We train test drivers and build and maintain our own equipment. We need one driving simulator that moves. A driver sits in a racing cockpit and is pushed, tilted and turned in all six directions while screens show the road. Fixed-base rigs give our drivers no feel for braking, kerbs or slides.

The machine stands in a dry indoor hall on a concrete floor and runs several hours a day. A boarding pit 885 mm deep is part of the hall, and drivers reach the parked cabin from it. Power equipment and simulation computers have cabinets outside the barrier. The view comes from five 65-inch displays that we already use (830 × 1,450 × 60 mm, 43 kg, VESA 400).

After a power cut or a stop command the cabin must stay where it is. An axis that overruns at full speed must not hurt the driver.

| Need | Target or limit |
|---|---|
| Built | 1 a year |
| Driver | 100 kg |
| Heave | at least 1,200 mm |
| Surge and sway at mid-height | at least ±500 mm |
| Roll and pitch / yaw at mid-height, each alone | at least ±12° / ±15° |
| Speed in any direction | at least 0.9 m/s |
| Acceleration in any direction | 5 m/s² |
| View across, from the driver's eyes | at least 140° |
| Pedal adjustment | at least 150 mm |
| Feet of the machine | inside a 7.6 m circle |
| Clear height of hall | 6.0 m |
| Headroom in the pit, cabin parked | at least 2.0 m |
| Mass without driver | at most 5,500 kg |
| Supply | 400 V three-phase, 130 kW |
| Push on brake pedal | 2,000 N |
| Foot on any step or floor | 1,500 N |
| Guards | 500 N; 1,100 mm high where a fall exceeds 500 mm (ISO 14122-3) |

The designer's answer:

## What the cabin asks of its supports

Five displays weigh 215 kg. With cockpit, driver, sound, wiring and a stiff frame I plan for 2,000 kg in motion. Six directions need six driven axes.

| Choice | Taken | Alternative | Why it loses |
|---|---|---|---|
| Motion | six legs in pairs, three feet to three nodes | slides below a gimbal | each lower stage carries and accelerates those above |
| Drive | electric ball screws | hydraulic cylinders | 28.3 kN at 16 MPa needs 1,770 mm²; six at 1 m/s draw 10.6 l/s at full pressure, whatever the load: 170 kW of a 130 kW supply |
| Motor | round the screw's own shaft | beside the leg, with a belt | a broken belt parts the leg from a brake on the motor |
| Screw lead | 40 mm | 20 mm | 3,000 rpm for 1 m/s, and four times the reflected inertia |
| Cockpit | in a belly between the legs | on top of the nodes | the roof rises 0.9 m, to 5.9 m when level, and a tilt takes the last 0.1 m |

## Leg length and stroke

Lower joints lie at radius 2,880 mm, upper joints at 2,250 mm. A closed leg is 3,000 mm long and rises at 39°, because its ends are 2,345 mm apart in plan and 1,871 mm in height. With 1,100 mm of stroke the height grows to √(4,100² − 2,345²) = 3,363 mm: 1,490 mm of heave.

At 780 mm of heave each leg is open by 540 mm. From there the strokes allow 780 mm sideways in the worst direction. At 15° of roll or pitch, or 20° of yaw, every leg stays between 70 and 1,070 mm.

## Thrust, torque and holding

Parked, each leg carries 2,000 × 9.81 / (6 × 0.624) = 5.2 kN. The motor gives 70 N m rated and 200 N m peak. At 90% efficiency that is 9.9 and 28.3 kN, and 1,500 rpm gives 1 m/s.

Lifting at 5 m/s² from the parked pose needs 7.9 kN, or 56 N m. Rotor and screw, about 0.04 kg m², take another 20 N m. That makes 76 of 200 N m.

Standing load turns the screw back with about 30 N m. A spring-applied brake of 125 N m holds it, and the worst tilted pose is estimated at less than half of that.

If the whole open leg were only as stiff as its 130 × 8 mm steel rod, it would buckle at π² × 206,000 × 5.73×10⁶ / 4,100² = 690 kN. Inside it the thrust passes from the nut through up to 1,300 mm of bare screw; with a core of about 55 mm this buckles at 540 kN. Peak thrust is 28.3 kN.

## Ends of the stroke

Limit switches see the piston 160 mm before either buffer. End switches 10 mm past the stroke take the torque off. At each end a polyurethane buffer 160 mm long gives way by 80 mm and takes 4 kJ. A leg closing at full speed and peak thrust brings an estimated 3.7 kJ, so this has to be tested.

## Joints that share a foot and a node

Each leg has two crossed pivots at either end, and its rod may turn in the barrel. The foot shaft lies radially in a cartridge on two taper bearings. At its 60 mm shoulder peak thrust gives 28.3 kN × 90 mm / 21,200 mm³ = 120 MPa, so it is heat-treated 42CrMo4 with a 1.5 mm fillet.

The two cartridge bores pass through two uprights. These are welded with their hood into a housing, then bored in line, and only then welded to the floor plate. Seven M24 anchors hold each foot.

At a node two crosses run between a front and a back plate. Dowels line up their bearing seats on the block between them. The cabin's cheeks come down 2 mm clear on each side and are shimmed.

## A cabin that is mostly holes

Four rings of aluminium bars, joined by 10 mm plates with cut windows, make a twelve-sided shell. Keels and girders cross the belly and carry the welded tub. Displays hang at 40° steps on posts that stand on the lowest ring and are stayed to the upper one. The roof is a separate frame of trusses, bolted on after the cabin is furnished.

The belly's underside parks 1,335 mm above the hall's floor. A stair leads down to a deck in the 885 mm pit, and a ladder from there up to a hatch beside the tub. The pedals bolt on in seven places, 34 mm apart.

## Pieces and how they are made

For one machine a year nothing may need a mould or a die.

| Pieces | Material | Process and what it asks |
|---|---|---|
| Floor plates, uprights | S355 | plasma-cut; bores milled after welding |
| Shafts, crosses, pins | 42CrMo4 | turned, journals ground |
| Forks, node plates | 7075-T6 | turned or milled from solid |
| Motor and brake housings, collars, heads, glands | 6061-T6 | turned, located by spigots |
| Barrel | 6061-T6 tube | sawn, bore honed and hard-anodised for its guide ring, outside painted |
| Rod | S355 tube | sawn, ground, welded to the piston, chromed |
| Rings, posts, ties | 6061-T6 bars | sawn and welded |
| Shell, trusses, tub | 5052-H32 sheet | laser-cut, some folded, welded |
| Mast, deck, stair, ladder | S235; hand rails, their posts and the deck plate S355 | sawn, cut or bent, welded |
| Steering wheel, hose reducer | PA12 | printed from powder |

Bought: ball screws, frameless motors, brakes, encoders, bearings, seals, switches, pedals, steering motor and drive, harness, displays and racks.

## Cables to something that moves

Each leg's power and feedback cables loop from its housing to sockets on the foot. The cabin's ten cables climb a mast, pass over a saddle hung on two sprung ropes, and enter the left pier over a rounded guide. When the cabin moves off, the saddle swings up and pays out cable. An arm holds the bundle off the legs.

## Assembly and service

1. Anchor the welded deck in its pit.
2. Build each leg round its screw: nut and piston, thrust bearings, motor, brake, then barrel and gland.
3. Draw two legs into each foot and anchor the feet.
4. Close the nodes round the crosses, with the legs on stands.
5. Furnish the cabin, bolt on its roof, lower it and shim it.
6. Erect the mast and hang the bundle.

The ball nut is greased through a plugged port at 100 mm of stroke. If a brake's coil fails, a screw in the side of its housing releases it.

## Check against the brief

| Target | Verdict |
|---|---|
| One a year | met: no moulds or dies |
| Several hours a day | not shown: motor heat and the fatigue of welds and joints must be worked out for a driving cycle |
| Driver 100 kg | met: within the 2,000 kg |
| Heave | met: 1,490 mm |
| Surge, sway | met: 780 mm by stroke |
| Roll, pitch / yaw | met: 15° / 20° by stroke |
| Speed | met: 1 m/s, as no leg lengthens faster than the cabin moves when it only translates |
| Acceleration | upward met by calculation; sideways not shown, until the leg thrusts are worked out in the worst pose |
| View | met: about 160°, with the eyes 170 mm ahead of the head pad |
| Pedals | met: 204 mm |
| Feet | met: 6.9 m circle; the cable mast stands outside it, 6.0 m from the centre, and whether it may has to be asked |
| Hall height | met: 5.0 m, level and fully raised; a tilt adds about 0.2 m |
| Headroom | met: 2,204 mm over the safety mat |
| Mass | estimated 4,200 kg; to be weighed |
| Supply | met at rated torque: 6 × 11 kW and the cabin's 11 kW make 77 of 130 kW, before losses. All six at peak torque and full speed would need 188 kW, so the controller must limit them |
| Stop and hold | brakes sized; overrun open: one buffer's 100 kN on 2,000 kg is already 50 m/s², so the driver's jolt with several legs at once must be worked out, and the buffers made longer and softer if it can hurt. To be tested too, as the 100 kN would bring the foot shaft to 424 MPa |
| Brake push | open: stress in pedal plate, seat and welds to be calculated, then tested; ribs lead it into floor and bulkhead |
| Foot load | met by hatch step, 33 MPa, and landing bar, 74 MPa, as 6061 yields at about 115 MPa beside a weld, and by ladder rung, 95 of 235 MPa; stair treads, floor plates and lid need the same sum, then a test |
| Guards | cabin guard 1,100 mm, but 500 N on one post alone makes 207 MPa at its welded foot, too much for 6061: the posts must be thickened, unless a sum shows that the rails share the push, and then tested; **missed at the pit rails, 907 mm, and round the open hatch, where the hand rails are only 315 mm high** |

The pit rails must be raised by about 200 mm, and the open hatch needs a guard. A push toward the pit also bends the 5 mm rim between its screws, so each post needs a screw beside it, and then a test. At the doorway the bar is welded to its lugs and to the end plates, so its two M10 bolts do no work: either all the bar's welds or the bolts must go.

design.py (build123d, millimetres) builds the pieces and their assembly, and ends with product, the parts list, where each made piece names the folder of its shop programs. Part 1 of 6:

FILE: design.py
"""Hexapod driving simulator: six ball-screw legs carry a lattice cabin with a cockpit and five displays."""

import math
from collections import defaultdict, namedtuple

from build123d import *


X, Y, Z = Vector(1, 0, 0), Vector(0, 1, 0), Vector(0, 0, 1)
UP = (Align.CENTER, Align.CENTER, Align.MIN)
DOWN = (Align.CENTER, Align.CENTER, Align.MAX)
FLIP = Rot(180, 0, 0)
SIDES = (1, -1)

Holes = namedtuple("Holes", "at along d depth thread pitch", defaults=(0, 0))  # thread: tapped depth; pitch, if fine
Bearing = namedtuple("Bearing", "bore d width cone cup race angle corner", defaults=(0, 0, 0, 0, 1))
Section = namedtuple("Section", "w h wall corner", defaults=(0,))  # round where h is 0, solid where wall is 0
Bar = namedtuple("Bar", "section length mitres plane")
Facet = namedtuple("Facet", "outline plane")
Strip = namedtuple("Strip", "path width t radius")  # path: the corners of its inner face, turning left
Shell = namedtuple("Shell", "radius angle width t windows", defaults=((),))  # windows: first angle, arc, middle and width across
Hoop = namedtuple("Hoop", "section path radius")


def polar(angle, radius, across=0, z=0):
    return Vector(radius, across, z).rotate(Axis.Z, angle)


def circle(d, count, z=0):
    """A bolt circle, with its holes on both sides of the x axis."""
    return [polar(360 * (k + 0.5) / count, d / 2, 0, z) for k in range(count)]


def grid(dx, dy, z=0, x=0):
    return [Vector(x + i * dx / 2, j * dy / 2, z) for i in SIDES for j in SIDES]


def grease_way(points, along, depth):
    """Drilled to a bearing's room, and tapped for a nipple."""
    return Holes(points, along, NIPPLE_D, depth, NIPPLE_TAP, NIPPLE_PITCH)


def pierce(p, q, plane):
    """Where the line through p and q meets the plane."""
    return p + (q - p) * ((plane.origin - p).dot(plane.z_dir) / (q - p).dot(plane.z_dir))


def inset(corners, by):
    """An anticlockwise polygon with its edges moved inward, all alike or each by its own amount."""
    points = [Vector(p) for p in corners]
    by = by if isinstance(by, list) else [by] * len(points)
    normals = [Z.cross(q - p).normalized() for p, q in zip(points, points[1:] + points[:1])]
    moved = [pierce(points[k - 1] + normals[k - 1] * by[k - 1], p + normals[k - 1] * by[k - 1], Plane(p + normals[k] * by[k], z_dir=normals[k])) for k, p in enumerate(points)]
    return [(p.X, p.Y) for p in moved]


def both_sides(half):
    """A polygon that is symmetric about the x axis, from its corners on the +y side."""
    return [*half, *((x, -y) for x, y in reversed(half) if y)]


def field(x0, x1, y0, y1):
    return [(x0, y0), (x1, y0), (x1, y1), (x0, y1)]


def bar(section, p, q, ends=None, up=Z):
    """A sawn length on the line from p to q, cut square or to two planes."""
    p, q = Vector(p), Vector(q)
    ends = ends or [Plane(end, z_dir=q - p) for end in (p, q)]
    a, b = (pierce(p, q, end) for end in ends)
    plane = Plane(a, b - a, up)
    mitres = [-math.degrees(math.atan(end.z_dir.dot(plane.y_dir) / end.z_dir.dot(plane.x_dir))) for end in ends]
    return Bar(section, (b - a).length, mitres, plane)


def upright(section, height, x=0, y=0, z=0):
    return bar(section, (x, y, z), (x, y, z + height), up=X)


def raker(section, p, q):
    """A slanted bar whose ends are cut level."""
    p, q = Vector(p), Vector(q)
    return bar(section, p, q, [Plane(p), Plane(q)], (q - p).cross(Z))


def ring_bar(section, inward, p, q, z, end_y=None):
    """One side of a ring, mitred toward the cabin's axis; at the doorway it ends on the plane y = end_y."""
    p, q = Vector(p.X, p.Y, z), Vector(q.X, q.Y, z)
    shift = Z.cross(q - p).normalized() * inward
    last = Plane(Y * end_y, z_dir=Y) if end_y else Plane(q, z_dir=Z.cross(q))
    return bar(section, p + shift, q + shift, [Plane(p, z_dir=Z.cross(p)), last])


def facet(*corners):
    """A plate whose inner face spans the corners (anticlockwise from outside, the first edge level), trimmed to stay between their heights."""
    plane = Plane(corners[0], corners[1] - corners[0], (corners[1] - corners[0]).cross(corners[2] - corners[0]))
    lean = PLATE * math.tan(math.asin(plane.z_dir.Z))
    top = max(p.Z for p in corners)
    trims = [max(lean if top - p.Z < 1 else -lean, 0) * (abs(p.Z - q.Z) < 1) for p, q in zip(corners, corners[1:] + corners[:1])]
    return Facet(inset([tuple(plane.to_local_coords(p))[:2] for p in corners], trims), plane)


# ---------------------------------------------------------------- Sizes: axes
FOOT_ANGLES = (210, 330, 90)
FOOT_R, FOOT_HALF, FOOT_Z = 2880, 170, 160  # lower joints
NODE_R, NODE_HALF, NODE_DROP = 2250, 160, 220  # upper joints, below the waist
LEG = 3000  # closed, from joint to joint
STROKE, CUSHION, LEAD = 1100, 80, 40  # the buffers give way beyond each end of the stroke
MOTOR_RATED, MOTOR_PEAK, MOTOR_RPM, SCREW_EFFICIENCY = 70, 200, 1500, 0.9  # N m
NODE_Z = FOOT_Z + math.sqrt(LEG**2 - (polar(0, FOOT_R, FOOT_HALF) - polar(60, NODE_R, -NODE_HALF)).length ** 2)
HEADING = 30  # the way the driver looks
NODE_ANGLES = (0, 120, 240)  # from the heading

# ---------------------------------------------------------------- Sizes: standard parts
PITCH = {3: 0.5, 4: 0.7, 5: 0.8, 6: 1, 8: 1.25, 10: 1.5, 12: 1.75, 16: 2, 24: 3}
CAP_HEADS = {3: (5.5, 2.5), 4: (7, 3), 5: (8.5, 4), 6: (10, 5), 8: (13, 6), 10: (16, 8), 12: (18, 10), 16: (24, 14)}  # ISO 4762: head, key
NUTS = {6: (10, 5.2), 10: (16, 8.4), 24: (36, 21.5)}  # ISO 4032: flats, height
WASHER = (10.5, 30, 2.5)  # ISO 7093
JOINT_BEARING = Bearing(40, 80, 19.75, 18, 16, 64.6, 14)  # 30208
THRUST_BEARING = Bearing(50, 90, 21.75, 20, 17, 74, 15.5)  # 30210
FOOT_BEARING = Bearing(60, 95, 23, 23, 17.5, 80.6, 16, 1.5)  # 32012 X
TAIL_BEARING, BALL_D = Bearing(30, 62, 16), 9.5  # 6206
KM10, KM8 = (50, 70, 11), (40, 58, 9)  # DIN 981 lock nuts: thread, diameter, height
FINE = 1.5  # pitch of lock nuts and connectors
SEAL, MOTOR_SEAL, FOOT_SEAL = (60, 90, 10), (48, 90, 10), (72, 95, 10)  # DIN 3760 A
SEAL_OVER, WIPER_OVER = 0.3, 0.1  # press of a seal's rubber-covered steel ring, and of the wiper's bare one
WAVE_SPRING = (52, 61, 0.5, 3)  # bore, diameter, strip, fitted height
NIPPLE_D, NIPPLE_PITCH, NIPPLE_L, NIPPLE_TAP = 10, 1, 6.5, 9  # DIN 3405 A, flush
DOWEL_OVER, DOWEL_GRIP, DOWEL_PLAY = 0.015, 0.02, 0.03  # ISO 8734 m6: the hole that keeps the dowel takes an undersize reamer, the one that slides over it an oversize one
HUB_KEY, BRAKE_KEY, STEER_KEY, STATOR_KEY = (12, 8, 50), (8, 7, 25), (8, 7, 32), (12, 8, 140)  # DIN 6885 A
SHAFT_GROOVE, BORE_GROOVE = (28.6, 1.6), (65, 2.15)  # DIN 471 30 and DIN 472 62: diameter, width
LUG_T, LUG_MOUTH = 1.7, Vector(18.25, 0, 2.75)  # ring terminal 6 mm2, M5
KEY_PROUD, KEYWAY_DEEP = 3, 3.3
SLIP, BOND = 0.05, 0.2  # play of a spigot and of a bonded tube
EDGE_BREAK = 0.3  # cut, sawn and machined edges are dressed by hand, before bending, welding and coating
JOINT_JOURNAL, THRUST_JOURNAL, FOOT_JOURNAL = (b.bore + 0.02 for b in (JOINT_BEARING, THRUST_BEARING, FOOT_BEARING))  # m6
JOINT_SEAT, THRUST_SEAT, FOOT_SEAT = (b.d - 0.04 for b in (JOINT_BEARING, THRUST_BEARING, FOOT_BEARING))  # P7
TAIL_SEAT = TAIL_BEARING.d + 0.02  # G6: the outer ring floats

# ---------------------------------------------------------------- Sizes: end joints
# Round pieces are given by the corners of their half section: (diameter, z), and a chamfer where there is one.
EYE_D, EYE_W, EYE_BORE, NECK_D = 100, 80, 42, 60
PIN_SEAT, PIN_COLLAR, PIN_SINK = EYE_BORE + 0.04, 50, (52, 3)  # the pin's journal passes the eye freely, and its collar stops it
EAR_R, EAR_T, EAR_PLAY, ROOT_R = 62, 32, 4, 11
PLINTH_D, PLINTH_H = 197, 16  # the step that the ears stand on
EAR_IN = EYE_W / 2 + EAR_PLAY
EAR_OUT = EAR_IN + EAR_T
SHIELD_T = 8
TRUNNION = SHIELD_T + JOINT_BEARING.cone
CUP_BACK = SHIELD_T + JOINT_BEARING.width  # from the shoulder of the eye or cross
SHIELD = [(40.1, 0, 0.5), (79, 0, 0.5), (79, 6, 0.5), (50, 6), (50, SHIELD_T), (40.1, SHIELD_T, 0.5)]  # spacer and gap seal in one
PIN_HALF, PIN_STEP, PIN_STOP = EYE_W / 2 + TRUNNION, EYE_W / 2 - 0.2, PIN_SINK[1] - EYE_W / 2
PIN = [(0, -PIN_HALF), (JOINT_JOURNAL, -PIN_HALF, 1), (JOINT_JOURNAL, -PIN_STEP), (PIN_COLLAR, -PIN_STEP, 0.5), (PIN_COLLAR, PIN_STOP), (PIN_SEAT, PIN_STOP), (PIN_SEAT, PIN_STEP, 0.5),
       (JOINT_JOURNAL, PIN_STEP), (JOINT_JOURNAL, PIN_HALF, 1), (0, PIN_HALF)]
CAP_D, CAP_T, CAP_PCD = 120, 10, 100
CAP_SHIM_T = 0.5  # picked from 0.3 to 0.7 to give the bearings their preload
CUP_ABUTMENT, CAGE_ROOM = 70, 5  # behind an outer ring: room for the cage, the grease and a puller's claws
CAP_SPIGOT = EAR_PLAY + EAR_T + CAP_SHIM_T - CUP_BACK
CAP = [(0, -2), (CUP_ABUTMENT, -2), (CUP_ABUTMENT, -CAP_SPIGOT), (JOINT_SEAT - SLIP, -CAP_SPIGOT, 0.5), (JOINT_SEAT - SLIP, 0), (CAP_D, 0), (CAP_D, CAP_T, 1), (0, CAP_T)]
CAP_HOLES = Holes(circle(CAP_PCD, 4, CAP_T), -Z, 9, CAP_T)
CAP_GREASE = grease_way([Z * CAP_T], -Z, CAP_T + 2)
EAR_FACES = [Plane(Y * side * EAR_OUT, X, Y * side) for side in SIDES]
EAR_TAPS = [Holes([face.from_local_coords(p) for p in circle(CAP_PCD, 4)], -face.z_dir, 8, 22, 18) for face in EAR_FACES]

# ---------------------------------------------------------------- Sizes: foot (x runs outward from the lower joints)
FLOOR_IN, FLOOR_OUT, FLOOR_HALF, FLOOR_T = -430, 540, 470, 20
ANCHOR_HOLES = Holes([Vector(x, y, FLOOR_T) for x, y in both_sides([(490, 0), (490, 425), (60, 425), (-380, FOOT_HALF)])], -Z, 32, FLOOR_T)
UPRIGHT_T, UPRIGHT_R, UPRIGHT_X = 25, 105, (120, 335)
AXLE_H = FOOT_Z - FLOOR_T
HOOD_HALF, HOOD_H, HOOD_BEVEL = 249, 219, 50
HOOD = Strip([(HOOD_HALF, 0), (HOOD_HALF, HOOD_H - HOOD_BEVEL), (HOOD_HALF - HOOD_BEVEL, HOOD_H), (HOOD_BEVEL - HOOD_HALF, HOOD_H), (-HOOD_HALF, HOOD_H - HOOD_BEVEL), (-HOOD_HALF, 0)],
             UPRIGHT_X[1] - UPRIGHT_X[0] - UPRIGHT_T, 8, 10)
CARTRIDGE_D, CARTRIDGE_NOSE, HUB_FLANGE_D, HUB_PCD = 120, 75, 170, 146
CARTRIDGE_SEAT = UPRIGHT_X[1] + UPRIGHT_T
NOSE_BORE = 118  # in the inner upright: the nose passes the outer one freely, and is pressed in here
NOSE_SEAT, NECK_SEAT = NOSE_BORE + 0.06, CARTRIDGE_D - 0.03
CARTRIDGE_END = CARTRIDGE_SEAT + 20
FOOT_CONES = (90, 375)  # backs of the inner rings
FOOT_CUPS = (FOOT_CONES[0] + FOOT_BEARING.width, FOOT_CONES[1] - THRUST_BEARING.width)
CARTRIDGE = [(FOOT_SEAT, CARTRIDGE_NOSE, 1), (NOSE_BORE - 0.5, CARTRIDGE_NOSE, 2), (NOSE_BORE - 0.5, UPRIGHT_X[0] - 3), (NOSE_SEAT, UPRIGHT_X[0]), (NOSE_SEAT, UPRIGHT_X[1] - 5),
             (NECK_SEAT, UPRIGHT_X[1]), (NECK_SEAT, CARTRIDGE_SEAT), (HUB_FLANGE_D, CARTRIDGE_SEAT, 1), (HUB_FLANGE_D, CARTRIDGE_END, 1),
             (THRUST_SEAT, CARTRIDGE_END, 1), (THRUST_SEAT, FOOT_CUPS[1]), (83, FOOT_CUPS[1]), (83, FOOT_CUPS[0]), (FOOT_SEAT, FOOT_CUPS[0])]
CARTRIDGE_HOLES = Holes([polar(60 * k, HUB_PCD / 2, 0, CARTRIDGE_END) for k in range(6)], -Z, 11, CARTRIDGE_END - CARTRIDGE_SEAT)  # for its own screws, between the cap's
CARTRIDGE_TAPS = Holes(circle(HUB_PCD, 6, CARTRIDGE_END), -Z, 10, CARTRIDGE_HOLES.depth, CARTRIDGE_HOLES.depth)
JIG_HOLES = Holes([p + Y * AXLE_H for p in grid(100, 100, UPRIGHT_T)], -Z, 8, UPRIGHT_T)  # hold the uprights in line for welding and boring
UPRIGHT_TAPS = Holes([Vector(p.X + side * FOOT_HALF, p.Y + AXLE_H, UPRIGHT_T) for side in SIDES for p in CARTRIDGE_HOLES.at], -Z, 10, UPRIGHT_T, UPRIGHT_T)
HUB_CAP_ROOM, HUB_CAP_H = 40, 70
HUB_CAP = [(0, HUB_CAP_ROOM), (78, HUB_CAP_ROOM), (78, -4), (THRUST_SEAT - SLIP, -4, 0.5), (THRUST_SEAT - SLIP, 0), (HUB_FLANGE_D, 0, 1), (HUB_FLANGE_D, 10, 1), (122, 10),
           (122, HUB_CAP_H, 4), (0, HUB_CAP_H)]
HUB_GREASE = grease_way([Z * HUB_CAP_H], -Z, HUB_CAP_H - HUB_CAP_ROOM)
HUB_CAP_HOLES = Holes(circle(HUB_PCD, 6, 10), -Z, 11, 10)
HUB_CAP_PORTS = Holes([Vector(p.X, p.Y) for p in CARTRIDGE_HOLES.at], Z, 17.5, HUB_CAP_HOLES.depth)  # round the heads of the cartridge's screws
FOOT_THREAD = (FOOT_CONES[1] - 3, FOOT_CONES[1] + 17)  # M50 x 1.5
FOOT_SHAFT = [(0, -45), (EYE_D, -45, 10), (EYE_D, 40), (FOOT_SEAL[0], 60), (FOOT_SEAL[0], FOOT_CONES[0], 1), (FOOT_JOURNAL, FOOT_CONES[0]), (FOOT_JOURNAL, FOOT_CUPS[0] + 3),
              (58, FOOT_CUPS[0] + 9), (58, FOOT_CUPS[1] - 5, 2), (THRUST_JOURNAL, FOOT_CUPS[1] - 5), (THRUST_JOURNAL, FOOT_THREAD[0] - 4),
              (KM10[0], FOOT_THREAD[0]), (KM10[0], FOOT_THREAD[1], 1.5), (0, FOOT_THREAD[1])]
FOOT_FILLET = (FOOT_JOURNAL, FOOT_CONES[0], FOOT_BEARING.corner)  # diameter, z, radius: the shoulder bears 120 MPa of bending at peak thrust
FOOT_SHAFT_GROOVES = [(47.6, FOOT_THREAD[0] - 4, 4)]  # root diameter, z, width
COVER_H, COVER_T, COVER_BEND, COVER_RELIEF = 75, 3, 3, 2
COVER = both_sides([(-210, 490), (-460, 490), (-1100, 120)])  # open toward the foot
KNOB_AT = [Vector(-325, side * 435) for side in SIDES]
COVER_HOLES = Holes(KNOB_AT, Z, 11, COVER_T)
COVER_POST = upright(Section(25, 0, 0), COVER_H - COVER_T - FLOOR_T)
COVER_POST_TAP = Holes([X * COVER_POST.length], -X, 10, 26, 21)
SOCKET_AT, SOCKET_BOX, SOCKET_FLOOR, SOCKET_LID_T, SOCKET_H = Vector(-297, 300, FLOOR_T), (90, 130, 44), 6, 3, 25  # a closed box behind each leg's sockets
BOX_WALL, BOX_R, POCKET_R, LID_INSET = 10, 8, 12, 7
POWER_PLUG, SIGNAL_PLUG, LEAD_GLAND = (25, 40, 70), (16, 26, 55), (16, 20, 20)  # thread, body, length
POWER_GLAND, SIGNAL_GLAND = (POWER_PLUG[0], 30, 30), (SIGNAL_PLUG[0], 20, 22)
SOCKET_TAPS, GLAND_TAPS = ([Holes([Vector(end * SOCKET_BOX[0] / 2, y, SOCKET_H)], X * -end, plug[0], BOX_WALL, BOX_WALL, FINE) for y, plug in ((25, POWER_PLUG), (-30, SIGNAL_PLUG))] for end in SIDES)
SOCKET_HOLES, FOOT_EARTH = (Holes([Vector(0, y, SOCKET_FLOOR) for y in places], -Z, 5.5, SOCKET_FLOOR) for places in ((-47, 47), (0,)))
SOCKET_LID_HOLES = Holes(grid(*(side - 2 * LID_INSET for side in SOCKET_BOX[:2]), SOCKET_LID_T), -Z, 4.5, SOCKET_LID_T)
SOCKET_LID_TAPS = Holes([Vector(p.X, p.Y, SOCKET_BOX[2]) for p in SOCKET_LID_HOLES.at], -Z, 4, 15, 12)
FLOOR_TAPS = Holes([Vector(SOCKET_AT.X, side * SOCKET_AT.Y + p.Y, FLOOR_T) for side in SIDES for p in SOCKET_HOLES.at + FOOT_EARTH.at], -Z, 5, 15, 12)
POWER_CABLE, SIGNAL_CABLE = 18, 10
LOOP_TIE = (505, 330, 400)  # a cord ties the loops of the two power cables together
CLEAT, CLEAT_PITCH, CLEAT_Y = (30, 67, 37), 36, 310  # DIN 3015-3, size 3D
CLEAT_TAPS = Holes([Vector(0, side * CLEAT_Y, FLOOR_T) for side in SIDES], -Z, 8, FLOOR_T, FLOOR_T)
CLEAT_HOLE = Holes([Z * CLEAT[2]], -Z, 9, CLEAT[2])

# ---------------------------------------------------------------- Sizes: leg (z runs up the leg from its lower joint)
HOUSING_D, COLLAR_D, BARREL_D, HEAD_D, GLAND_D, UPPER_FORK_D = 240, 275, 250, 268, 236, 220
LOWER_THROAT, BRAKE_Z, MOTOR_Z, FLANGE_Z, COLLAR_Z, COLLAR_STEP, COLLAR_TOP = 64, 95, 235, 455, 470, 575, 665
HEAD_Z, GLAND_Z, GLAND_TOP = 2510, 2670, 2770
UPPER_THROAT, UPPER_SEAT, UPPER_END = 120, 175, 220  # down from the upper joint
HOUSING_BORE, STATOR_LEDGE, SPIGOT, SOCKET_DEEP = 204, 190, 5, 70
BARREL_END_D, BARREL_END_L = BARREL_D - 1, SOCKET_DEEP + 2  # ground true to the bore
BARREL_Z, BARREL_TOP = COLLAR_TOP - SOCKET_DEEP, HEAD_Z + SOCKET_DEEP
STATOR_D, STATOR_BORE, STACK, WINDING, ROTOR_BORE = 200, 124, 150, 30, 80
STACK_Z = COLLAR_Z - SPIGOT - STACK
STATOR_KEY_R = STATOR_D / 2 - KEYWAY_DEEP + STATOR_KEY[1]  # the key's back, opposite the terminal box
STATOR_KEYWAY = STATOR_KEY_R + BOND
STATOR_SEAT = STATOR_D + 0.1  # filled with heat-conducting epoxy that is cured at 120 C
ROTOR_SEAT = ROTOR_BORE + 0.05  # shrink fit
SENSOR_AT, SENSOR_L = polar(20, 79, 0, STACK_Z - WINDING), 8  # thermistor on the winding
WEB_Z, TAIL_LEDGE, HUB_SEAT, HUB_BORE = 216, 220, 80, 42
TAIL_SHOULDER = 37  # abuts the 6206, and passes the 38.4 bore of the rotor's lock nut
TAIL_Z = TAIL_LEDGE + WAVE_SPRING[3]
BRAKE_D, BRAKE_L, BRAKE_PCD, BRAKE_BORE = 190, 83.5, 170, 25
ENCODER_D, ENCODER_L, ENCODER_BORE = 58, 28, 12
COUPLING_Z, COUPLING_T, COUPLING_PCD = 2, 0.5, 82  # the encoder's spring ring
HUB_KEY_Z, BRAKE_KEY_Z = STACK_Z + HUB_SEAT / 2, WEB_Z - 26
THRUST_CONES = (523, 582)
THRUST_CUPS = (THRUST_CONES[0] + THRUST_BEARING.width, THRUST_CONES[1] - THRUST_BEARING.width)
SCREW_D, SCREW_FROM = 63, 600
SEAL_LEAD = 1.5  # leads the shaft seal's lip onto its land
NUT_D, NUT_BODY_D, NUT_L, NUT_FLANGE_D, NUT_FLANGE_T, NUT_PCD = 115, 105, 120, 162, 20, 140
NUT_GREASE = grease_way([Vector(77, 0, -NUT_FLANGE_T / 2)], -X, 46)  # in a flat on the flange
ROD_D, ROD_WALL, BUFFER_L, PISTON_T, ROD_SEAT, PLUG_L = 130, 8, 2 * CUSHION, 50, 65, 40
STRIKER_T, STOP_RING_L, CARRIER_T = 10, 35, 10
PISTON_Z = BARREL_Z + BUFFER_L + STRIKER_T + STOP_RING_L
SCREW_END = PISTON_Z + NUT_L + STROKE + CUSHION + 10  # the nut stays on the thread with the buffer pressed home
SCREW_TIP = SCREW_END + 10
PLUG_Z = LEG - UPPER_SEAT - PLUG_L
TIE_PCD, FLANGE_PCD, GLAND_PCD, PLUG_BOLTS = 222, 257, 253, (70, 40)

LOWER_FORK = [(0, LOWER_THROAT), (PLINTH_D, LOWER_THROAT), (PLINTH_D, LOWER_THROAT + PLINTH_H), (HOUSING_D, LOWER_THROAT + PLINTH_H, 2), (HOUSING_D, BRAKE_Z, 1),
              (HOUSING_BORE - 3 * SLIP, BRAKE_Z), (HOUSING_BORE - 3 * SLIP, BRAKE_Z + SPIGOT, 1), (0, BRAKE_Z + SPIGOT)]
LOWER_FORK_HOLES = Holes(circle(TIE_PCD, 8, LOWER_THROAT + PLINTH_H), Z, 9, BRAKE_Z - LOWER_THROAT - PLINTH_H)
BRAKE_HOUSING = [(HOUSING_BORE, BRAKE_Z, 1), (HOUSING_D, BRAKE_Z, 1), (HOUSING_D, MOTOR_Z, 1), (HOUSING_BORE - SLIP, MOTOR_Z), (HOUSING_BORE - SLIP, MOTOR_Z + SPIGOT, 1),
                 (TAIL_SEAT, MOTOR_Z + SPIGOT, 1), (TAIL_SEAT, TAIL_LEDGE), (52, TAIL_LEDGE), (52, WEB_Z), (HOUSING_BORE, WEB_Z)]
TIE_HOLES = [Holes(circle(TIE_PCD, 8, z), way, 9, 75) for z, way in ((BRAKE_Z, Z), (MOTOR_Z, -Z))]
BRAKE_TAPS = Holes(circle(BRAKE_PCD, 3, MOTOR_Z + SPIGOT), -Z, 8, MOTOR_Z + SPIGOT - WEB_Z, MOTOR_Z + SPIGOT - WEB_Z)
LEAD_HOLES = Holes([polar(side * 6, BRAKE_D / 2 + 1, 0, MOTOR_Z + SPIGOT) for side in SIDES], -Z, 8, MOTOR_Z + SPIGOT - WEB_Z)
BRAKE_HOLES = Holes(circle(BRAKE_PCD, 3, BRAKE_L), -Z, 8.4, BRAKE_L)
ENCODER_HOLES = Holes(circle(COUPLING_PCD, 2, COUPLING_Z + COUPLING_T), -Z, 4.5, COUPLING_Z + COUPLING_T)
ENCODER_TAPS = Holes(circle(COUPLING_PCD, 2, BRAKE_L), -Z, 4, 15, 12)
YOKE, YOKE_PIVOT, YOKE_GAP, YOKE_PAD = (12, 4), 25, 3, 70  # the brake's hand release: strap, height of its pivots, gap behind the coil, reach of its pad
RELEASE_SCREW, RELEASE_GAP = (12, 55), 2  # screwed in against the pad, it tilts the yoke and lets the brake slip
RELEASE_TAP = Holes([Vector(HOUSING_D / 2, 0, WEB_Z - BRAKE_L - YOKE_GAP - YOKE[0] / 2)], -X, RELEASE_SCREW[0], 19, 19)
MOTOR_HOUSING = [(HOUSING_BORE, MOTOR_Z, 1), (HOUSING_D, MOTOR_Z, 1), (HOUSING_D, FLANGE_Z), (COLLAR_D, FLANGE_Z, 1), (COLLAR_D, COLLAR_Z, 1),
                 (STATOR_SEAT, COLLAR_Z, 1), (STATOR_SEAT, STACK_Z), (STATOR_LEDGE, STACK_Z), (STATOR_LEDGE, MOTOR_Z + 35, 2), (HOUSING_BORE, MOTOR_Z + 35)]
TIE_TAPS = Holes(circle(TIE_PCD, 8, MOTOR_Z), Z, 8, 34, 29)
FLANGE_HOLES = Holes(circle(FLANGE_PCD, 16, FLANGE_Z), Z, 9, COLLAR_Z - FLANGE_Z)
COLLAR = [(192, COLLAR_Z - SPIGOT), (STATOR_SEAT - SLIP, COLLAR_Z - SPIGOT, 0.5), (STATOR_SEAT - SLIP, COLLAR_Z), (COLLAR_D, COLLAR_Z, 1),
          (COLLAR_D, COLLAR_STEP, 2), (HEAD_D, COLLAR_STEP), (HEAD_D, COLLAR_TOP, 3),
          (BARREL_END_D + BOND, COLLAR_TOP, 1), (BARREL_END_D + BOND, BARREL_Z), (THRUST_SEAT, BARREL_Z, 1), (THRUST_SEAT, THRUST_CUPS[1]), (78, THRUST_CUPS[1]), (78, THRUST_CUPS[0]),
          (THRUST_SEAT, THRUST_CUPS[0]), (THRUST_SEAT, COLLAR_Z + WINDING, 1), (192, COLLAR_Z + WINDING)]
COLLAR_TAPS = Holes(circle(FLANGE_PCD, 16, COLLAR_Z), Z, 8, 22, 18)
COLLAR_GREASE = grease_way([Vector(COLLAR_D / 2, 0, sum(THRUST_CUPS) / 2)], -X, (COLLAR_D - 78) / 2)  # between the two thrust bearings
HUB = [(HUB_BORE, 0, 0.5), (ROTOR_SEAT, 0, 1), (ROTOR_SEAT, STACK), (96, STACK), (96, STACK + 10, 1), (50, STACK + 10, 1), (50, HUB_SEAT), (HUB_BORE, HUB_SEAT, 0.5)]
SCREW_STEPS = [(ENCODER_BORE, 108), (BRAKE_BORE, 140), (TAIL_BEARING.bore, WEB_Z + 3), (TAIL_SHOULDER, TAIL_Z + TAIL_BEARING.width),
               (KM8[0], STACK_Z - 17), (HUB_BORE - 0.02, STACK_Z + 3), (MOTOR_SEAL[0], STACK_Z + HUB_SEAT),
               (KM10[0], THRUST_CONES[0] - KM10[2] - 1), (SEAL[0], THRUST_CONES[1]), (SCREW_D, SCREW_FROM), (TAIL_SHOULDER, SCREW_END), (TAIL_BEARING.bore, SCREW_TIP), (0, SCREW_TIP + 22)]  # diameter, from z
STEADY = [(TAIL_BEARING.d - 0.06, -7, 0.5), (113.4, -7, 2), (113.4, 24, 2), (54, 24, 0.5), (54, TAIL_BEARING.width), (TAIL_BEARING.d - 0.06, TAIL_BEARING.width)]
STEADY_VENTS = Holes(circle(88, 4, 24), -Z, 10, 24)
BARREL = upright(Section(BARREL_D, 0, 6), BARREL_TOP - BARREL_Z, z=BARREL_Z)
BARREL_ENDS = (0, BARREL.length - BARREL_END_L)
RING_SEAT, RING_W, STOP_BORE = 226, 35, 170
SLOWING = 160  # a limit switch sees the piston's steel land this far before its buffer: room to brake from full speed
OVERRUN = 10  # an end switch sees it this far past the end of the stroke, and cuts the torque
SWITCH_Z = {"lower end switch": PISTON_Z + RING_W - OVERRUN, "lower switch": PISTON_Z + RING_W + SLOWING,
            "upper switch": PISTON_Z + PISTON_T + STROKE - SLOWING, "upper end switch": PISTON_Z + PISTON_T + STROKE + OVERRUN}
TIE_Z, LEAD_TURN = (930, 1600, 2280), 60  # the switches' leads run up the leg's top side, this far round from the terminal box
CLIP_Z, CLIP, CLIP_GAP = 550, (7, 40, 16), (4, 20)  # holds them on the collar: height, width, length
BREATHER_D, BREATHER_Z = 25, 2380  # passes the 13 litres a second that the rod displaces
PORT_D, PORT_Z = 16, PISTON_Z - NUT_FLANGE_T / 2 + 100  # at 100 of stroke a grease gun reaches the ball nut's nipple through this port
BARREL_TAPS = [Holes([Vector(z - BARREL_Z, 0, BARREL_D / 2) for z in places], -Z, d, 7, 7, pitch)
               for places, d, pitch in ((SWITCH_Z.values(), 12, 1), ([BREATHER_Z], BREATHER_D, FINE), ([PORT_Z], PORT_D, FINE))]
BUFFER = upright(Section(230, 0, 45), BUFFER_L)  # takes 4 kJ; a leg that closes at full speed and keeps its peak thrust brings 3.7
STOP_SECTION = Section(STOP_BORE + 20, 0, 10)
STOP_RING = upright(STOP_SECTION, STOP_RING_L, z=PISTON_Z - STOP_RING_L)  # meets the piston outside the ball nut's flange
STOP_SPIGOT = STOP_BORE - 1  # takes the stop tube as drawn
PISTON = [(NUT_D, 0, 1), (RING_SEAT - 0.1, 0, 1), (RING_SEAT - 0.1, RING_W), (235, RING_W), (235, PISTON_T, 1), (STOP_SPIGOT, PISTON_T), (STOP_SPIGOT, ROD_SEAT + 20, 1),
          (ROD_D + BOND, ROD_SEAT + 20, 1), (ROD_D + BOND, ROD_SEAT), (NUT_D, ROD_SEAT)]
PISTON_TAPS = Holes(circle(NUT_PCD, 6), Z, 12, 30, 24)
VENT_ANGLES = range(0, 360, 60)
PISTON_VENTS = Holes([polar(a, 102.5) for a in VENT_ANGLES], Z, 13, PISTON_T)
ROD_VENTS = [Holes([polar(a, RING_SEAT / 2, 0, 29)], polar(a, -1), 8, (RING_SEAT - NUT_D) / 2) for a in VENT_ANGLES]  # from the rod's bore into the piston's vents
NUT_HOLES = Holes(circle(NUT_PCD, 6, -NUT_FLANGE_T), Z, 13.5, NUT_FLANGE_T)
GUIDE_RING = [(RING_SEAT, 0, 0.5), (237.5, 0, 1), (237.5, RING_W, 1), (RING_SEAT, RING_W, 0.5)]
ROD = upright(Section(ROD_D, 0, ROD_WALL), PLUG_Z - PISTON_Z - ROD_SEAT, z=PISTON_Z + ROD_SEAT)
STOP_TUBE = upright(STOP_SECTION, BARREL_TOP - BUFFER_L - STRIKER_T - STROKE - PISTON_Z - PISTON_T, z=PISTON_Z + PISTON_T)
PLUG = [(0, -20), (ROD_D - 2 * ROD_WALL - BOND, -20, 2), (ROD_D - 2 * ROD_WALL - BOND, 0), (ROD_D, 0, 4), (ROD_D, PLUG_L, 1), (0, PLUG_L)]
PLUG_TAPS = Holes(grid(*PLUG_BOLTS, PLUG_L), -Z, 16, 36, 29)
BUSH_D, BUSH_Z = 145, BARREL_TOP + 10
HEAD_BORE, HEAD_TOP = 239, GLAND_Z - CARRIER_T  # the piston passes through the head
HEAD = [(BARREL_END_D + BOND, HEAD_Z, 1), (HEAD_D, HEAD_Z, 3), (HEAD_D, HEAD_TOP, 0.5), (HEAD_BORE, HEAD_TOP, 1), (HEAD_BORE, BARREL_TOP), (BARREL_END_D + BOND, BARREL_TOP)]
HEAD_TAPS = Holes(circle(GLAND_PCD, 12, HEAD_TOP), -Z, 6, 16, 13)
PARK_Z, PARK_GAP, SWITCH_FLAT = LEG - UPPER_END + 15, 2, Section(25, 8, 0)  # the park switch sees the upper fork of a closed leg
SWITCH_BAR = bar(SWITCH_FLAT, *(((HEAD_D + SWITCH_FLAT.h) / 2, 0, z) for z in (BARREL_TOP + 5, PARK_Z + 15)), up=X)
SWITCH_BAR_HOLES = Holes([Vector(x, 0, SWITCH_FLAT.h / 2) for x in (15, 50)], -Z, 9, SWITCH_FLAT.h)
PARK_TAP = Holes([Vector(SWITCH_BAR.length - 15, 0, SWITCH_FLAT.h / 2)], -Z, 12, SWITCH_FLAT.h, SWITCH_FLAT.h, 1)
SWITCH_BAR_TAPS = Holes([SWITCH_BAR.plane.from_local_coords(p - Z * SWITCH_FLAT.h) for p in SWITCH_BAR_HOLES.at], -X, 8, 15, 15)
CARRIER = [(134, BARREL_TOP, 1), (HEAD_BORE - 2 * SLIP, BARREL_TOP, 2), (HEAD_BORE - 2 * SLIP, HEAD_TOP), (HEAD_D, HEAD_TOP, 0.5), (HEAD_D, GLAND_Z, 1),
           (BUSH_D, GLAND_Z, 1), (BUSH_D, BUSH_Z), (134, BUSH_Z)]
CARRIER_HOLES = Holes(circle(GLAND_PCD, 12, GLAND_Z), -Z, 6.6, CARRIER_T)
BUSH_BORE = ROD_D + 0.35  # 0.25 is left once the bush is pressed in and the rod is plated
BUSH = [(BUSH_BORE, BUSH_Z, 1), (BUSH_D + 0.06, BUSH_Z, 1), (BUSH_D + 0.06, GLAND_Z - SPIGOT, 1), (BUSH_BORE, GLAND_Z - SPIGOT, 1)]
WIPER_T, WELL_D, WELL_Z = 9, UPPER_FORK_D + 3, LEG - UPPER_END - CUSHION - 5  # the upper fork sinks into the gland's well as the buffer gives
GLAND = [(134, GLAND_Z - SPIGOT, 0.5), (BUSH_D - SLIP, GLAND_Z - SPIGOT, 0.5), (BUSH_D - SLIP, GLAND_Z), (266, GLAND_Z), (266, GLAND_Z + 10, 1), (GLAND_D, GLAND_Z + 10),
         (GLAND_D, GLAND_TOP, 3), (WELL_D, GLAND_TOP, 1), (WELL_D, WELL_Z), (BUSH_D, WELL_Z, 0.5), (BUSH_D, WELL_Z - WIPER_T), (134, WELL_Z - WIPER_T)]
GLAND_GROOVES = [(GLAND_D - 5, GLAND_Z + 30 + 22 * k, 5) for k in range(3)]
GLAND_HOLES = Holes(circle(GLAND_PCD, 12, GLAND_Z + 10), -Z, 6.6, 10)
UPPER_FORK = [(0, UPPER_THROAT), (PLINTH_D, UPPER_THROAT), (PLINTH_D, UPPER_THROAT + PLINTH_H), (UPPER_FORK_D, UPPER_THROAT + PLINTH_H, 8), (UPPER_FORK_D, UPPER_END, 3),
              (ROD_D + 0.1, UPPER_END, 1), (ROD_D + 0.1, UPPER_SEAT), (0, UPPER_SEAT)]
UPPER_FORK_HOLES = Holes(grid(*PLUG_BOLTS, UPPER_THROAT), Z, 17.5, UPPER_SEAT - UPPER_THROAT)

# Terminal box (x runs up the leg, z away from it)
BOX_Z, BOX_FLAT = 300, 115  # its middle, and the flat that it sits on
BOX_L, BOX_W, BOX_H, BOX_FLOOR, LID_T = 130, 110, 56, 8, 6
BOX_HOLES = Holes(grid(80, 44, BOX_FLOOR), -Z, 5.5, BOX_FLOOR)
BOX_EARTH = Holes([Vector(-18, -30, BOX_FLOOR)], -Z, 5.5, BOX_FLOOR)  # its screw reaches into the motor housing
BOX_PORT = Holes([Vector(-36, 0, BOX_FLOOR)], -Z, 25, BOX_FLOOR)
BOX_GLAND_TAP = Holes([Vector(BOX_L / 2, 0, 40)], -X, LEAD_GLAND[0], BOX_WALL, BOX_WALL, FINE)
LID_HOLES = Holes(grid(BOX_L - 2 * LID_INSET, BOX_W - 2 * LID_INSET, LID_T), -Z, 4.5, LID_T)
LID_TAPS = Holes([p + Z * (BOX_H - LID_T) for p in LID_HOLES.at], -Z, 4, 15, 12)
PLUG_PORTS = [Holes([Vector(x, 0, LID_T)], -Z, plug[0], LID_T, LID_T, FINE) for x, plug in ((-30, POWER_PLUG), (25, SIGNAL_PLUG))]
BOARD_L, BOARD_W, BOARD_T, BOARD_X, STANDOFF = 56, 76, 1.6, 20, 10
BOARD_PLUGS = {"feed": (8, 0), "brake": (-22, 0), "thermistor": (-15, 22),
               **{f"{name} switch": (21, 11.5 * k) for k, name in enumerate(("upper", "park", "lower", "upper end", "lower end"), -2)}}
BOARD_HOLES = Holes(grid(BOARD_L - 10, BOARD_W - 10, BOARD_T), -Z, 3.2, BOARD_T)
STANDOFF_TAPS = Holes([Vector(p.X + BOARD_X, p.Y, BOX_FLOOR) for p in BOARD_HOLES.at], -Z, 3, BOX_FLOOR, BOX_FLOOR)
BOX_SEAT = Plane((BOX_FLAT, 0, BOX_Z), Z, X)
FLAT_TAPS = Holes([BOX_SEAT.from_local_coords((p.X, p.Y)) for p in BOX_HOLES.at + BOX_EARTH.at], -X, 5, 12.5, 10)
FLAT_PORT = Holes([BOX_SEAT.from_local_coords((p.X, p.Y)) for p in BOX_PORT.at], -X, BOX_PORT.d, 22)

# ---------------------------------------------------------------- Sizes: node (x runs outward from the upper joints)
PLATE, HEAVY, LIGHT, PIER_T = 10, 12, 6, 20  # the cabin's plates
NODE_FRONT, NODE_BACK, FRONT_T, LOBE_R, BLOCK_H = 130, -200, 40, 70, 60
NODE_TOP, NODE_W = NODE_DROP - PIER_T, 2 * (NODE_HALF + LOBE_R)
NODE_NOTCH = 25
BLOCK_Z = NODE_TOP - BLOCK_H / 2
CROSS_SHOULDERS = (NODE_BACK + EAR_PLAY, NODE_FRONT - EAR_PLAY)
CROSS = [(0, CROSS_SHOULDERS[0] - TRUNNION), (JOINT_JOURNAL, CROSS_SHOULDERS[0] - TRUNNION, 1), (JOINT_JOURNAL, CROSS_SHOULDERS[0]), (NECK_D, CROSS_SHOULDERS[0], 1), (NECK_D, -60), (EYE_D, -40),
         (EYE_D, 40), (NECK_D, 60), (NECK_D, CROSS_SHOULDERS[1], 1), (JOINT_JOURNAL, CROSS_SHOULDERS[1]), (JOINT_JOURNAL, CROSS_SHOULDERS[1] + TRUNNION, 1), (0, CROSS_SHOULDERS[1] + TRUNNION)]
PLATE_BOLTS = [70 * (k - 2.5) for k in range(6)]
CHEEK_BOLTS = [(NODE_FRONT + NODE_BACK) / 2 + 54 * (k - 2.5) for k in range(6)]
FRONT_HOLES, BACK_HOLES = (Holes([Vector(y, BLOCK_Z, t) for y in PLATE_BOLTS], -Z, 13.5, t) for t in (FRONT_T, EAR_T))
BACK_SINKS = Holes(BACK_HOLES.at, -Z, 20, 13)
BACK_TAPS = Holes([p + X * side * NODE_HALF for side in SIDES for p in circle(CAP_PCD, 4, EAR_T)], -Z, 8, 22, 18)
BLOCK_TAPS = [*(Holes([Vector(x, y) for y in PLATE_BOLTS], way, 12, 32, 27) for x, way in ((NODE_FRONT, -X), (NODE_BACK, X))),
              *(Holes([Vector(x, side * NODE_W / 2) for x in CHEEK_BOLTS], Y * -side, 12, 32, 27) for side in SIDES)]
CHEEK_HOLES = Holes([Vector(x, 0, HEAVY) for x in CHEEK_BOLTS], -Z, 13.5, HEAVY)
CHEEK_GAP, BLOCK_LEAD = 2, 5  # the cabin's cheeks come down clear of the block, and shims are picked to fill the gap
NODE_DOWEL, DOWEL_Y = (12, 40), 140  # the dowels hold the plates' bearing seats in line, and take the legs' shear
FRONT_DOWEL, BACK_DOWEL = (Holes([Vector(side * DOWEL_Y, BLOCK_Z)], Z, NODE_DOWEL[0] + DOWEL_PLAY, depth) for side, depth in zip(SIDES, (NODE_DOWEL[1] / 2 + 3, EAR_T)))
DOWEL_SLOT = (NODE_DOWEL[0] + 2, NODE_DOWEL[0] + SLIP)  # a plate's second dowel lies in a slot that points at the first
BLOCK_DOWELS = [Holes([Vector(x, side * DOWEL_Y) for side in SIDES], way, NODE_DOWEL[0] - DOWEL_GRIP, NODE_DOWEL[1] / 2 + 1) for x, way in ((NODE_FRONT, -X), (NODE_BACK, X))]
FRONT_SEAT_DEEP = CUP_BACK - EAR_PLAY
FRONT_GREASE = grease_way([Vector(side * NODE_HALF, -LOBE_R, FRONT_SEAT_DEEP + CAGE_ROOM / 2) for side in SIDES], Y, 14)  # from below
FRONT_WAYS = Holes(FRONT_GREASE.at, Y, 4, LOBE_R - CUP_ABUTMENT / 2 + 1)

# ---------------------------------------------------------------- Sizes: cabin (x forward, z up from the top of the waist; the left half)
WAIST_R, CROWN_R, CROWN_REAR, CHINE_R = 2110, 1990, 1920, 1600
WAIST_DOOR, CHINE_DOOR = (-1790, 605), (-1450, 605)
WALL_H, CHINE_Z, SOLE_Z = 800, -650, -904
WAIST_BOX, NODE_BOX, CROWN_BOX, CHINE_BOX, SOLE_FLAT = Section(160, 80, 6), Section(100, 80, 8), Section(160, 60, 6), Section(120, 40, 4), Section(160, 12, 0)
RING_PROUD, LOW_PROUD = 30, 20  # how far the upper and lower rings stand outside the facets
BELLY_SCALE, SOLE_SCALE = 0.97, 0.875
DECK_Z, ROOF_Z = CHINE_Z - CHINE_BOX.h, WALL_H + CROWN_BOX.h
KEEL_Y, DOOR_Y, GIRDER_X = 550, 535, 645
BORDER, BELLY_BORDER, WINDOW_R, TIP_R = 110, 80, 45, 15
SLOT, SLOT_PITCH, SLOT_IN = (100, 12), 150, 30
WEB, WEB_R = 30, 10  # lattice girders
WAIST = [*(polar(15 + 30 * k, WAIST_R) for k in range(-1, 5)), Vector(WAIST_DOOR)]
CROWN = [*(polar(30 * k, CROWN_R, 0, WALL_H) for k in range(6)), Vector(-CROWN_REAR, 0, WALL_H)]
BELT = [p * BELLY_SCALE - Z * WAIST_BOX.h for p in WAIST]
CHINE = [*(polar(30 * k, CHINE_R, 0, CHINE_Z) for k in range(5)), Vector(*CHINE_DOOR, CHINE_Z)]
HEM = [Vector(p.X, p.Y, DECK_Z) for p in CHINE]

SOLE = [Vector(p.X * SOLE_SCALE, p.Y * SOLE_SCALE, SOLE_Z) for p in CHINE]
KEEL_FACE = Plane(Y * KEEL_Y, X, -Y)

WAIST_BAR, WAIST_REAR_BAR = (ring_bar(WAIST_BOX, WAIST_BOX.w / 2 - RING_PROUD, *WAIST[k:k + 2], -WAIST_BOX.h / 2, y) for k, y in ((1, None), (5, DOOR_Y)))
NODE_BEAM = ring_bar(NODE_BOX, WAIST_BOX.w - RING_PROUD - NODE_BOX.w / 2, *WAIST[:2], -NODE_BOX.h / 2)
NODE_BEAM_PORTS = Holes([Vector(NODE_BEAM.length / 2 + y, NODE_BOX.w / 2, BLOCK_Z - NODE_DROP + NODE_BOX.h / 2) for y in PLATE_BOLTS],
                        -Y, 22, NODE_BOX.w)  # the back plate's screws and their key pass through
CROWN_BAR, CROWN_REAR_BAR = (ring_bar(CROWN_BOX, CROWN_BOX.w / 2 - RING_PROUD, *CROWN[k:k + 2], WALL_H + CROWN_BOX.h / 2) for k in (0, 5))
LIP_FLAT = Section(15, 6, 0)  # two ribs run round the outside of the upper ring
LIP_Z = (WALL_H + PLATE, ROOF_Z - LIP_FLAT.h)
CROWN_LIP, CROWN_REAR_LIP = (ring_bar(LIP_FLAT, -LIP_FLAT.w / 2 - RING_PROUD, *CROWN[k:k + 2], LIP_FLAT.h / 2) for k in (0, 5))
CHINE_BAR, CHINE_REAR_BAR = (ring_bar(CHINE_BOX, CHINE_BOX.w / 2 - LOW_PROUD, *CHINE[k:k + 2], CHINE_Z - CHINE_BOX.h / 2, y) for k, y in ((0, None), (4, KEEL_Y)))
SOLE_BAR, SOLE_REAR_BAR = (ring_bar(SOLE_FLAT, SOLE_FLAT.w / 2 - LOW_PROUD, *SOLE[k:k + 2], SOLE_Z - SOLE_FLAT.h / 2, y) for k, y in ((0, None), (4, KEEL_Y)))
WALL_UP, WALL_UP_REAR = (facet(WAIST[k], WAIST[k + 1], CROWN[k]) for k in (0, 5))
WALL_DOWN, WALL_DOWN_REAR = (facet(CROWN[k + 1], CROWN[k], WAIST[k + 1]) for k in (0, 5))
BELLY_DOWN, BELLY_DOWN_REAR = (facet(BELT[k + 1], BELT[k], CHINE[k]) for k in (0, 5))
BELLY_UP, BELLY_UP_REAR = (facet(CHINE[k], CHINE[k + 1], BELT[k + 1]) for k in (0, 4))
SKIRT = facet(SOLE[0], SOLE[1], HEM[1], HEM[0])
SKIRT_REAR = facet(SOLE[4], pierce(*SOLE[4:], KEEL_FACE), pierce(*HEM[4:], KEEL_FACE), HEM[4])
KEEL_BOTTOM, LAP_Z = SOLE_Z - SOLE_FLAT.h, (SOLE_Z + DECK_Z) / 2
KEEL = [(-1300, KEEL_BOTTOM), (1060, KEEL_BOTTOM), (1060, DECK_Z), (-680, DECK_Z), (-1640, -WAIST_BOX.h), (-1790, -WAIST_BOX.h), (-1535, DECK_Z)]
KEEL_WINDOW = [(-1460, -630), (-960, -630), (-1640, -200)]

# Hatch: the driver climbs in between the right keel, the rear girder and the sole ring, over a step to a landing beside the tub
HATCH_X, STEP_X, LANDING_Y = 40, -75, -1100
WING_X, WING_Y = GIRDER_X + 20, KEEL_Y - PLATE / 2  # the tub's floor and the landing meet on the keel
GIRDER_ENDS, HATCH_ENDS = ([pierce(Vector(x + PLATE / 2, 0, z), Vector(x + PLATE / 2, 1, z), Plane(Rot(0, 0, 60) * SKIRT.plane.location)).Y for z in (SOLE_Z, DECK_Z)] for x in (GIRDER_X, HATCH_X))
STEP_BOX, LANDING_FLAT, HATCH_TUBE = Section(60, 40, 4), Section(20, 30, 0), Section(30, 0, 3)
HATCH_STEP = bar(STEP_BOX, *((STEP_X, y, SOLE_Z + STEP_BOX.h / 2) for y in (-KEEL_Y, -1330)))
LANDING_BAR = bar(LANDING_FLAT, *((x, LANDING_Y, DECK_Z - LANDING_FLAT.h / 2) for x in (HATCH_X + PLATE / 2, GIRDER_X - PLATE / 2)))
HATCH_RAIL = Hoop(HATCH_TUBE, [(0, 0), (0, 300), (480, 300), (480, 0)], 120)
HATCH_RAILS_AT = [(-500, -450), (80, LANDING_Y)]

# Floor and guard: plates close the belly from the rear girder forward, a lid closes the hatch, and a rail runs behind them from display to display
FLOOR_REAR, THIN = -680, 4
FLOOR_RIM = [polar(30 * k, CHINE_R - (CHINE_BOX.w - LOW_PROUD) / math.cos(math.radians(15))) for k in range(5)]  # inside the chine ring
FLOOR_SEAM, FLOOR_END = (pierce(*FLOOR_RIM[k:k + 2], Plane.YZ.offset(x)) for k, x in ((2, WING_X), (3, FLOOR_REAR)))
SIDE_FLOOR = [(WING_X, WING_Y), *((p.X, p.Y) for p in (FLOOR_SEAM, FLOOR_RIM[3], FLOOR_END)), (FLOOR_REAR, WING_Y)]
HATCH_REAR, HATCH_FRONT, HATCH_Y = PLATE / 2 - GIRDER_X, HATCH_X - 20, 1165
LID_X, LID_Y, LID_SLOT = (2, HATCH_FRONT + 25 + GIRDER_X), (-HATCH_Y - 30, -505), (120, 35)  # x from its hinges, which lie over the rear girder
LID_MIDDLE = sum(LID_Y) / 2
LID_RIB = bar(Section(20, 30, 2), *((x, 0, -15) for x in (45, HATCH_FRONT + GIRDER_X - 10)))
HINGE, HINGE_T, HINGE_D, HINGE_PIN, HINGE_PLAY = (64, 100), 5, 16, 8, 0.2  # open flat
HINGES_Y = [LID_MIDDLE + side * 170 for side in SIDES]
LEAF_HOLES = {side: Holes([Vector(side * 21, end * 32, HINGE_T) for end in SIDES], -Z, 6.6, HINGE_T) for side in SIDES}
LID_HINGE_HOLES = Holes([Vector(p.X, p.Y + y) for y in HINGES_Y for p in LEAF_HOLES[1].at], Z, 6.6, THIN)
LANDING_HOLES = Holes([Vector(p.X - GIRDER_X, p.Y + y) for y in HINGES_Y for p in LEAF_HOLES[-1].at], Z, 6.6, LIGHT)
HATCH_SWITCH_TAP, HATCH_LEAD_HOLE = Holes([Vector(0, LID_Y[1] - 15)], Z, 12, LIGHT, LIGHT, 1), Holes([Vector(290, 330, LIGHT)], -Z, SIGNAL_GLAND[0], LIGHT, LIGHT, FINE)
GUARD_BOX, GUARD_H, GUARD_KNEE, GUARD_TOE = Section(30, 30, 3), 1100, 630, (100, 3)  # ISO 14122-3
GUARD_X, GUARD_Y, GUARD_BAY = FLOOR_REAR + GUARD_BOX.w / 2, 1290, 420
GUARD_POSTS = [Vector(p) for p in ((GUARD_X + GUARD_BAY, -GUARD_Y), (GUARD_X, -GUARD_Y), *((GUARD_X, GUARD_BAY * k / 2) for k in (-1, 1, 3)), (GUARD_X + GUARD_BAY, GUARD_Y))]
GUARD_POST = upright(GUARD_BOX, GUARD_H)
GUARD_RAILS = [(f"Guard {kind} rail", bar(GUARD_BOX, p, q, [Plane(end + way * side * GUARD_BOX.w / 2, z_dir=way) for side, end in zip(SIDES, (p, q))]))
               for kind, way, p, q in zip(("short", "long", "short", "short", "skew"), (-X, Y, Y, Y, Y), GUARD_POSTS, GUARD_POSTS[1:])]
GUARD_TIE = bar(GUARD_BOX, *((GUARD_POSTS[-1].X, y, -WAIST_BOX.h / 2)
                             for y in (GUARD_Y + GUARD_BOX.w / 2, WAIST[1].X + RING_PROUD - WAIST_BOX.w)))  # holds the end post of the skew bay to the waist ring
LID_SWING = round(90 + math.degrees((HINGE_D + PLATE) / 2 / (GUARD_KNEE - THIN - HINGE_D / 2)), 2)  # until it meets the knee rail

PIER_FOOT, PIER_HEAD = Vector(2470, 265, 0), Vector(2005, 85, WALL_H)
PIER_RUN = (WAIST[1] - Y * 20 - PIER_FOOT).normalized()
PIER_FRONT = facet(PIER_FOOT - Y * 2 * PIER_FOOT.Y, PIER_FOOT, PIER_HEAD, PIER_HEAD - Y * 2 * PIER_HEAD.Y)
PIER_SIDE = facet(PIER_FOOT, *(pierce(p, p + PIER_RUN, WALL_DOWN.plane.offset(PLATE)) for p in (PIER_FOOT, PIER_HEAD)), PIER_HEAD)
PIER_WINDOW = [(PIER_FOOT.Y + x, y) for x, y in ((-170, 95), (170, 95), (55, 690), (-55, 690))]
PIER_SLOT, PIER_SLOT_PITCH = (65, 12), 120
PIER_ROOT = [WAIST[1] * (1 + side * RING_PROUD / WAIST[1].X) for side in SIDES]
PIER_FLOOR = both_sides([(2495, 335), (2440, 385), *((p.X, p.Y) for p in PIER_ROOT)])
BRACE_TUBE = Section(45, 0, 4)
BRACE = raker(BRACE_TUBE, (2450, 325, 0), polar(15, CROWN_R * math.cos(math.radians(15)) + 42, 430, WALL_H))
GUSSET_L, GUSSET_W = 160, 42
DOOR_TUBE = raker(BRACE_TUBE, (-1750, 575, 0), (-1875, 36, WALL_H))
DOOR_X = (WAIST_REAR_BAR.plane.origin + WAIST_REAR_BAR.plane.x_dir * WAIST_REAR_BAR.length).X
DOOR_BAR = bar(BRACE_TUBE, *((WAIST_DOOR[0], side * (PLATE - DOOR_Y), -WAIST_BOX.h / 2) for side in SIDES))
DOOR_LUG, DOOR_LUG_T = (75, 70), 8  # from the end plate to its bolt; height
DOOR_LUG_HOLE = Holes([Z * DOOR_LUG_T], -Z, 11, DOOR_LUG_T)
DOOR_BAR_HOLES = Holes([Vector(x, BRACE_TUBE.w / 2) for x in (DOOR_LUG[0], DOOR_BAR.length - DOOR_LUG[0])], -Y, DOOR_LUG_HOLE.d, BRACE_TUBE.w)
DOOR_LUGS_AT = [[Plane(DOOR_BAR.plane.from_local_coords((p.X, face * p.Y)), Y * -side, X * -face) for face in SIDES] for side, p in zip(SIDES, DOOR_BAR_HOLES.at)]

# Roof: pairs of lattice trusses, fore and aft and toward the side nodes
TRUSS_HALF, STUB_Y, TRUSS_H, STUB_H, TRUSS_POST, TRUSS_NOSE, TRUSS_PAST = 265, 880, 335, 200, 110, 260, 60
TRUSS_Z = ROOF_Z + PLATE
ROOF_FOOT = (160, 150)
FOOT_BOLTS = Holes([Vector(side * 60, 30, PLATE) for side in SIDES], -Z, 11, PLATE)
FRONT_SEAT, REAR_SEAT, STUB_SEAT = (pierce(b.plane.origin, b.plane.origin + b.plane.x_dir, Plane(Y * y, z_dir=Y))
                                    for b, y in ((CROWN_BAR, TRUSS_HALF), (CROWN_REAR_BAR, TRUSS_HALF), (CROWN_REAR_BAR, STUB_Y)))
CROWN_SEATS = [(FRONT_SEAT - CROWN_BAR.plane.origin).length, CROWN_BAR.length - (FRONT_SEAT - CROWN_BAR.plane.origin).length]
CROWN_REAR_SEATS = [(p - CROWN_REAR_BAR.plane.origin).length for p in (REAR_SEAT, STUB_SEAT)]
SLEEVE = upright(Section(18, 0, 3.5), CROWN_BOX.h)  # keeps a bolt from crushing the ring
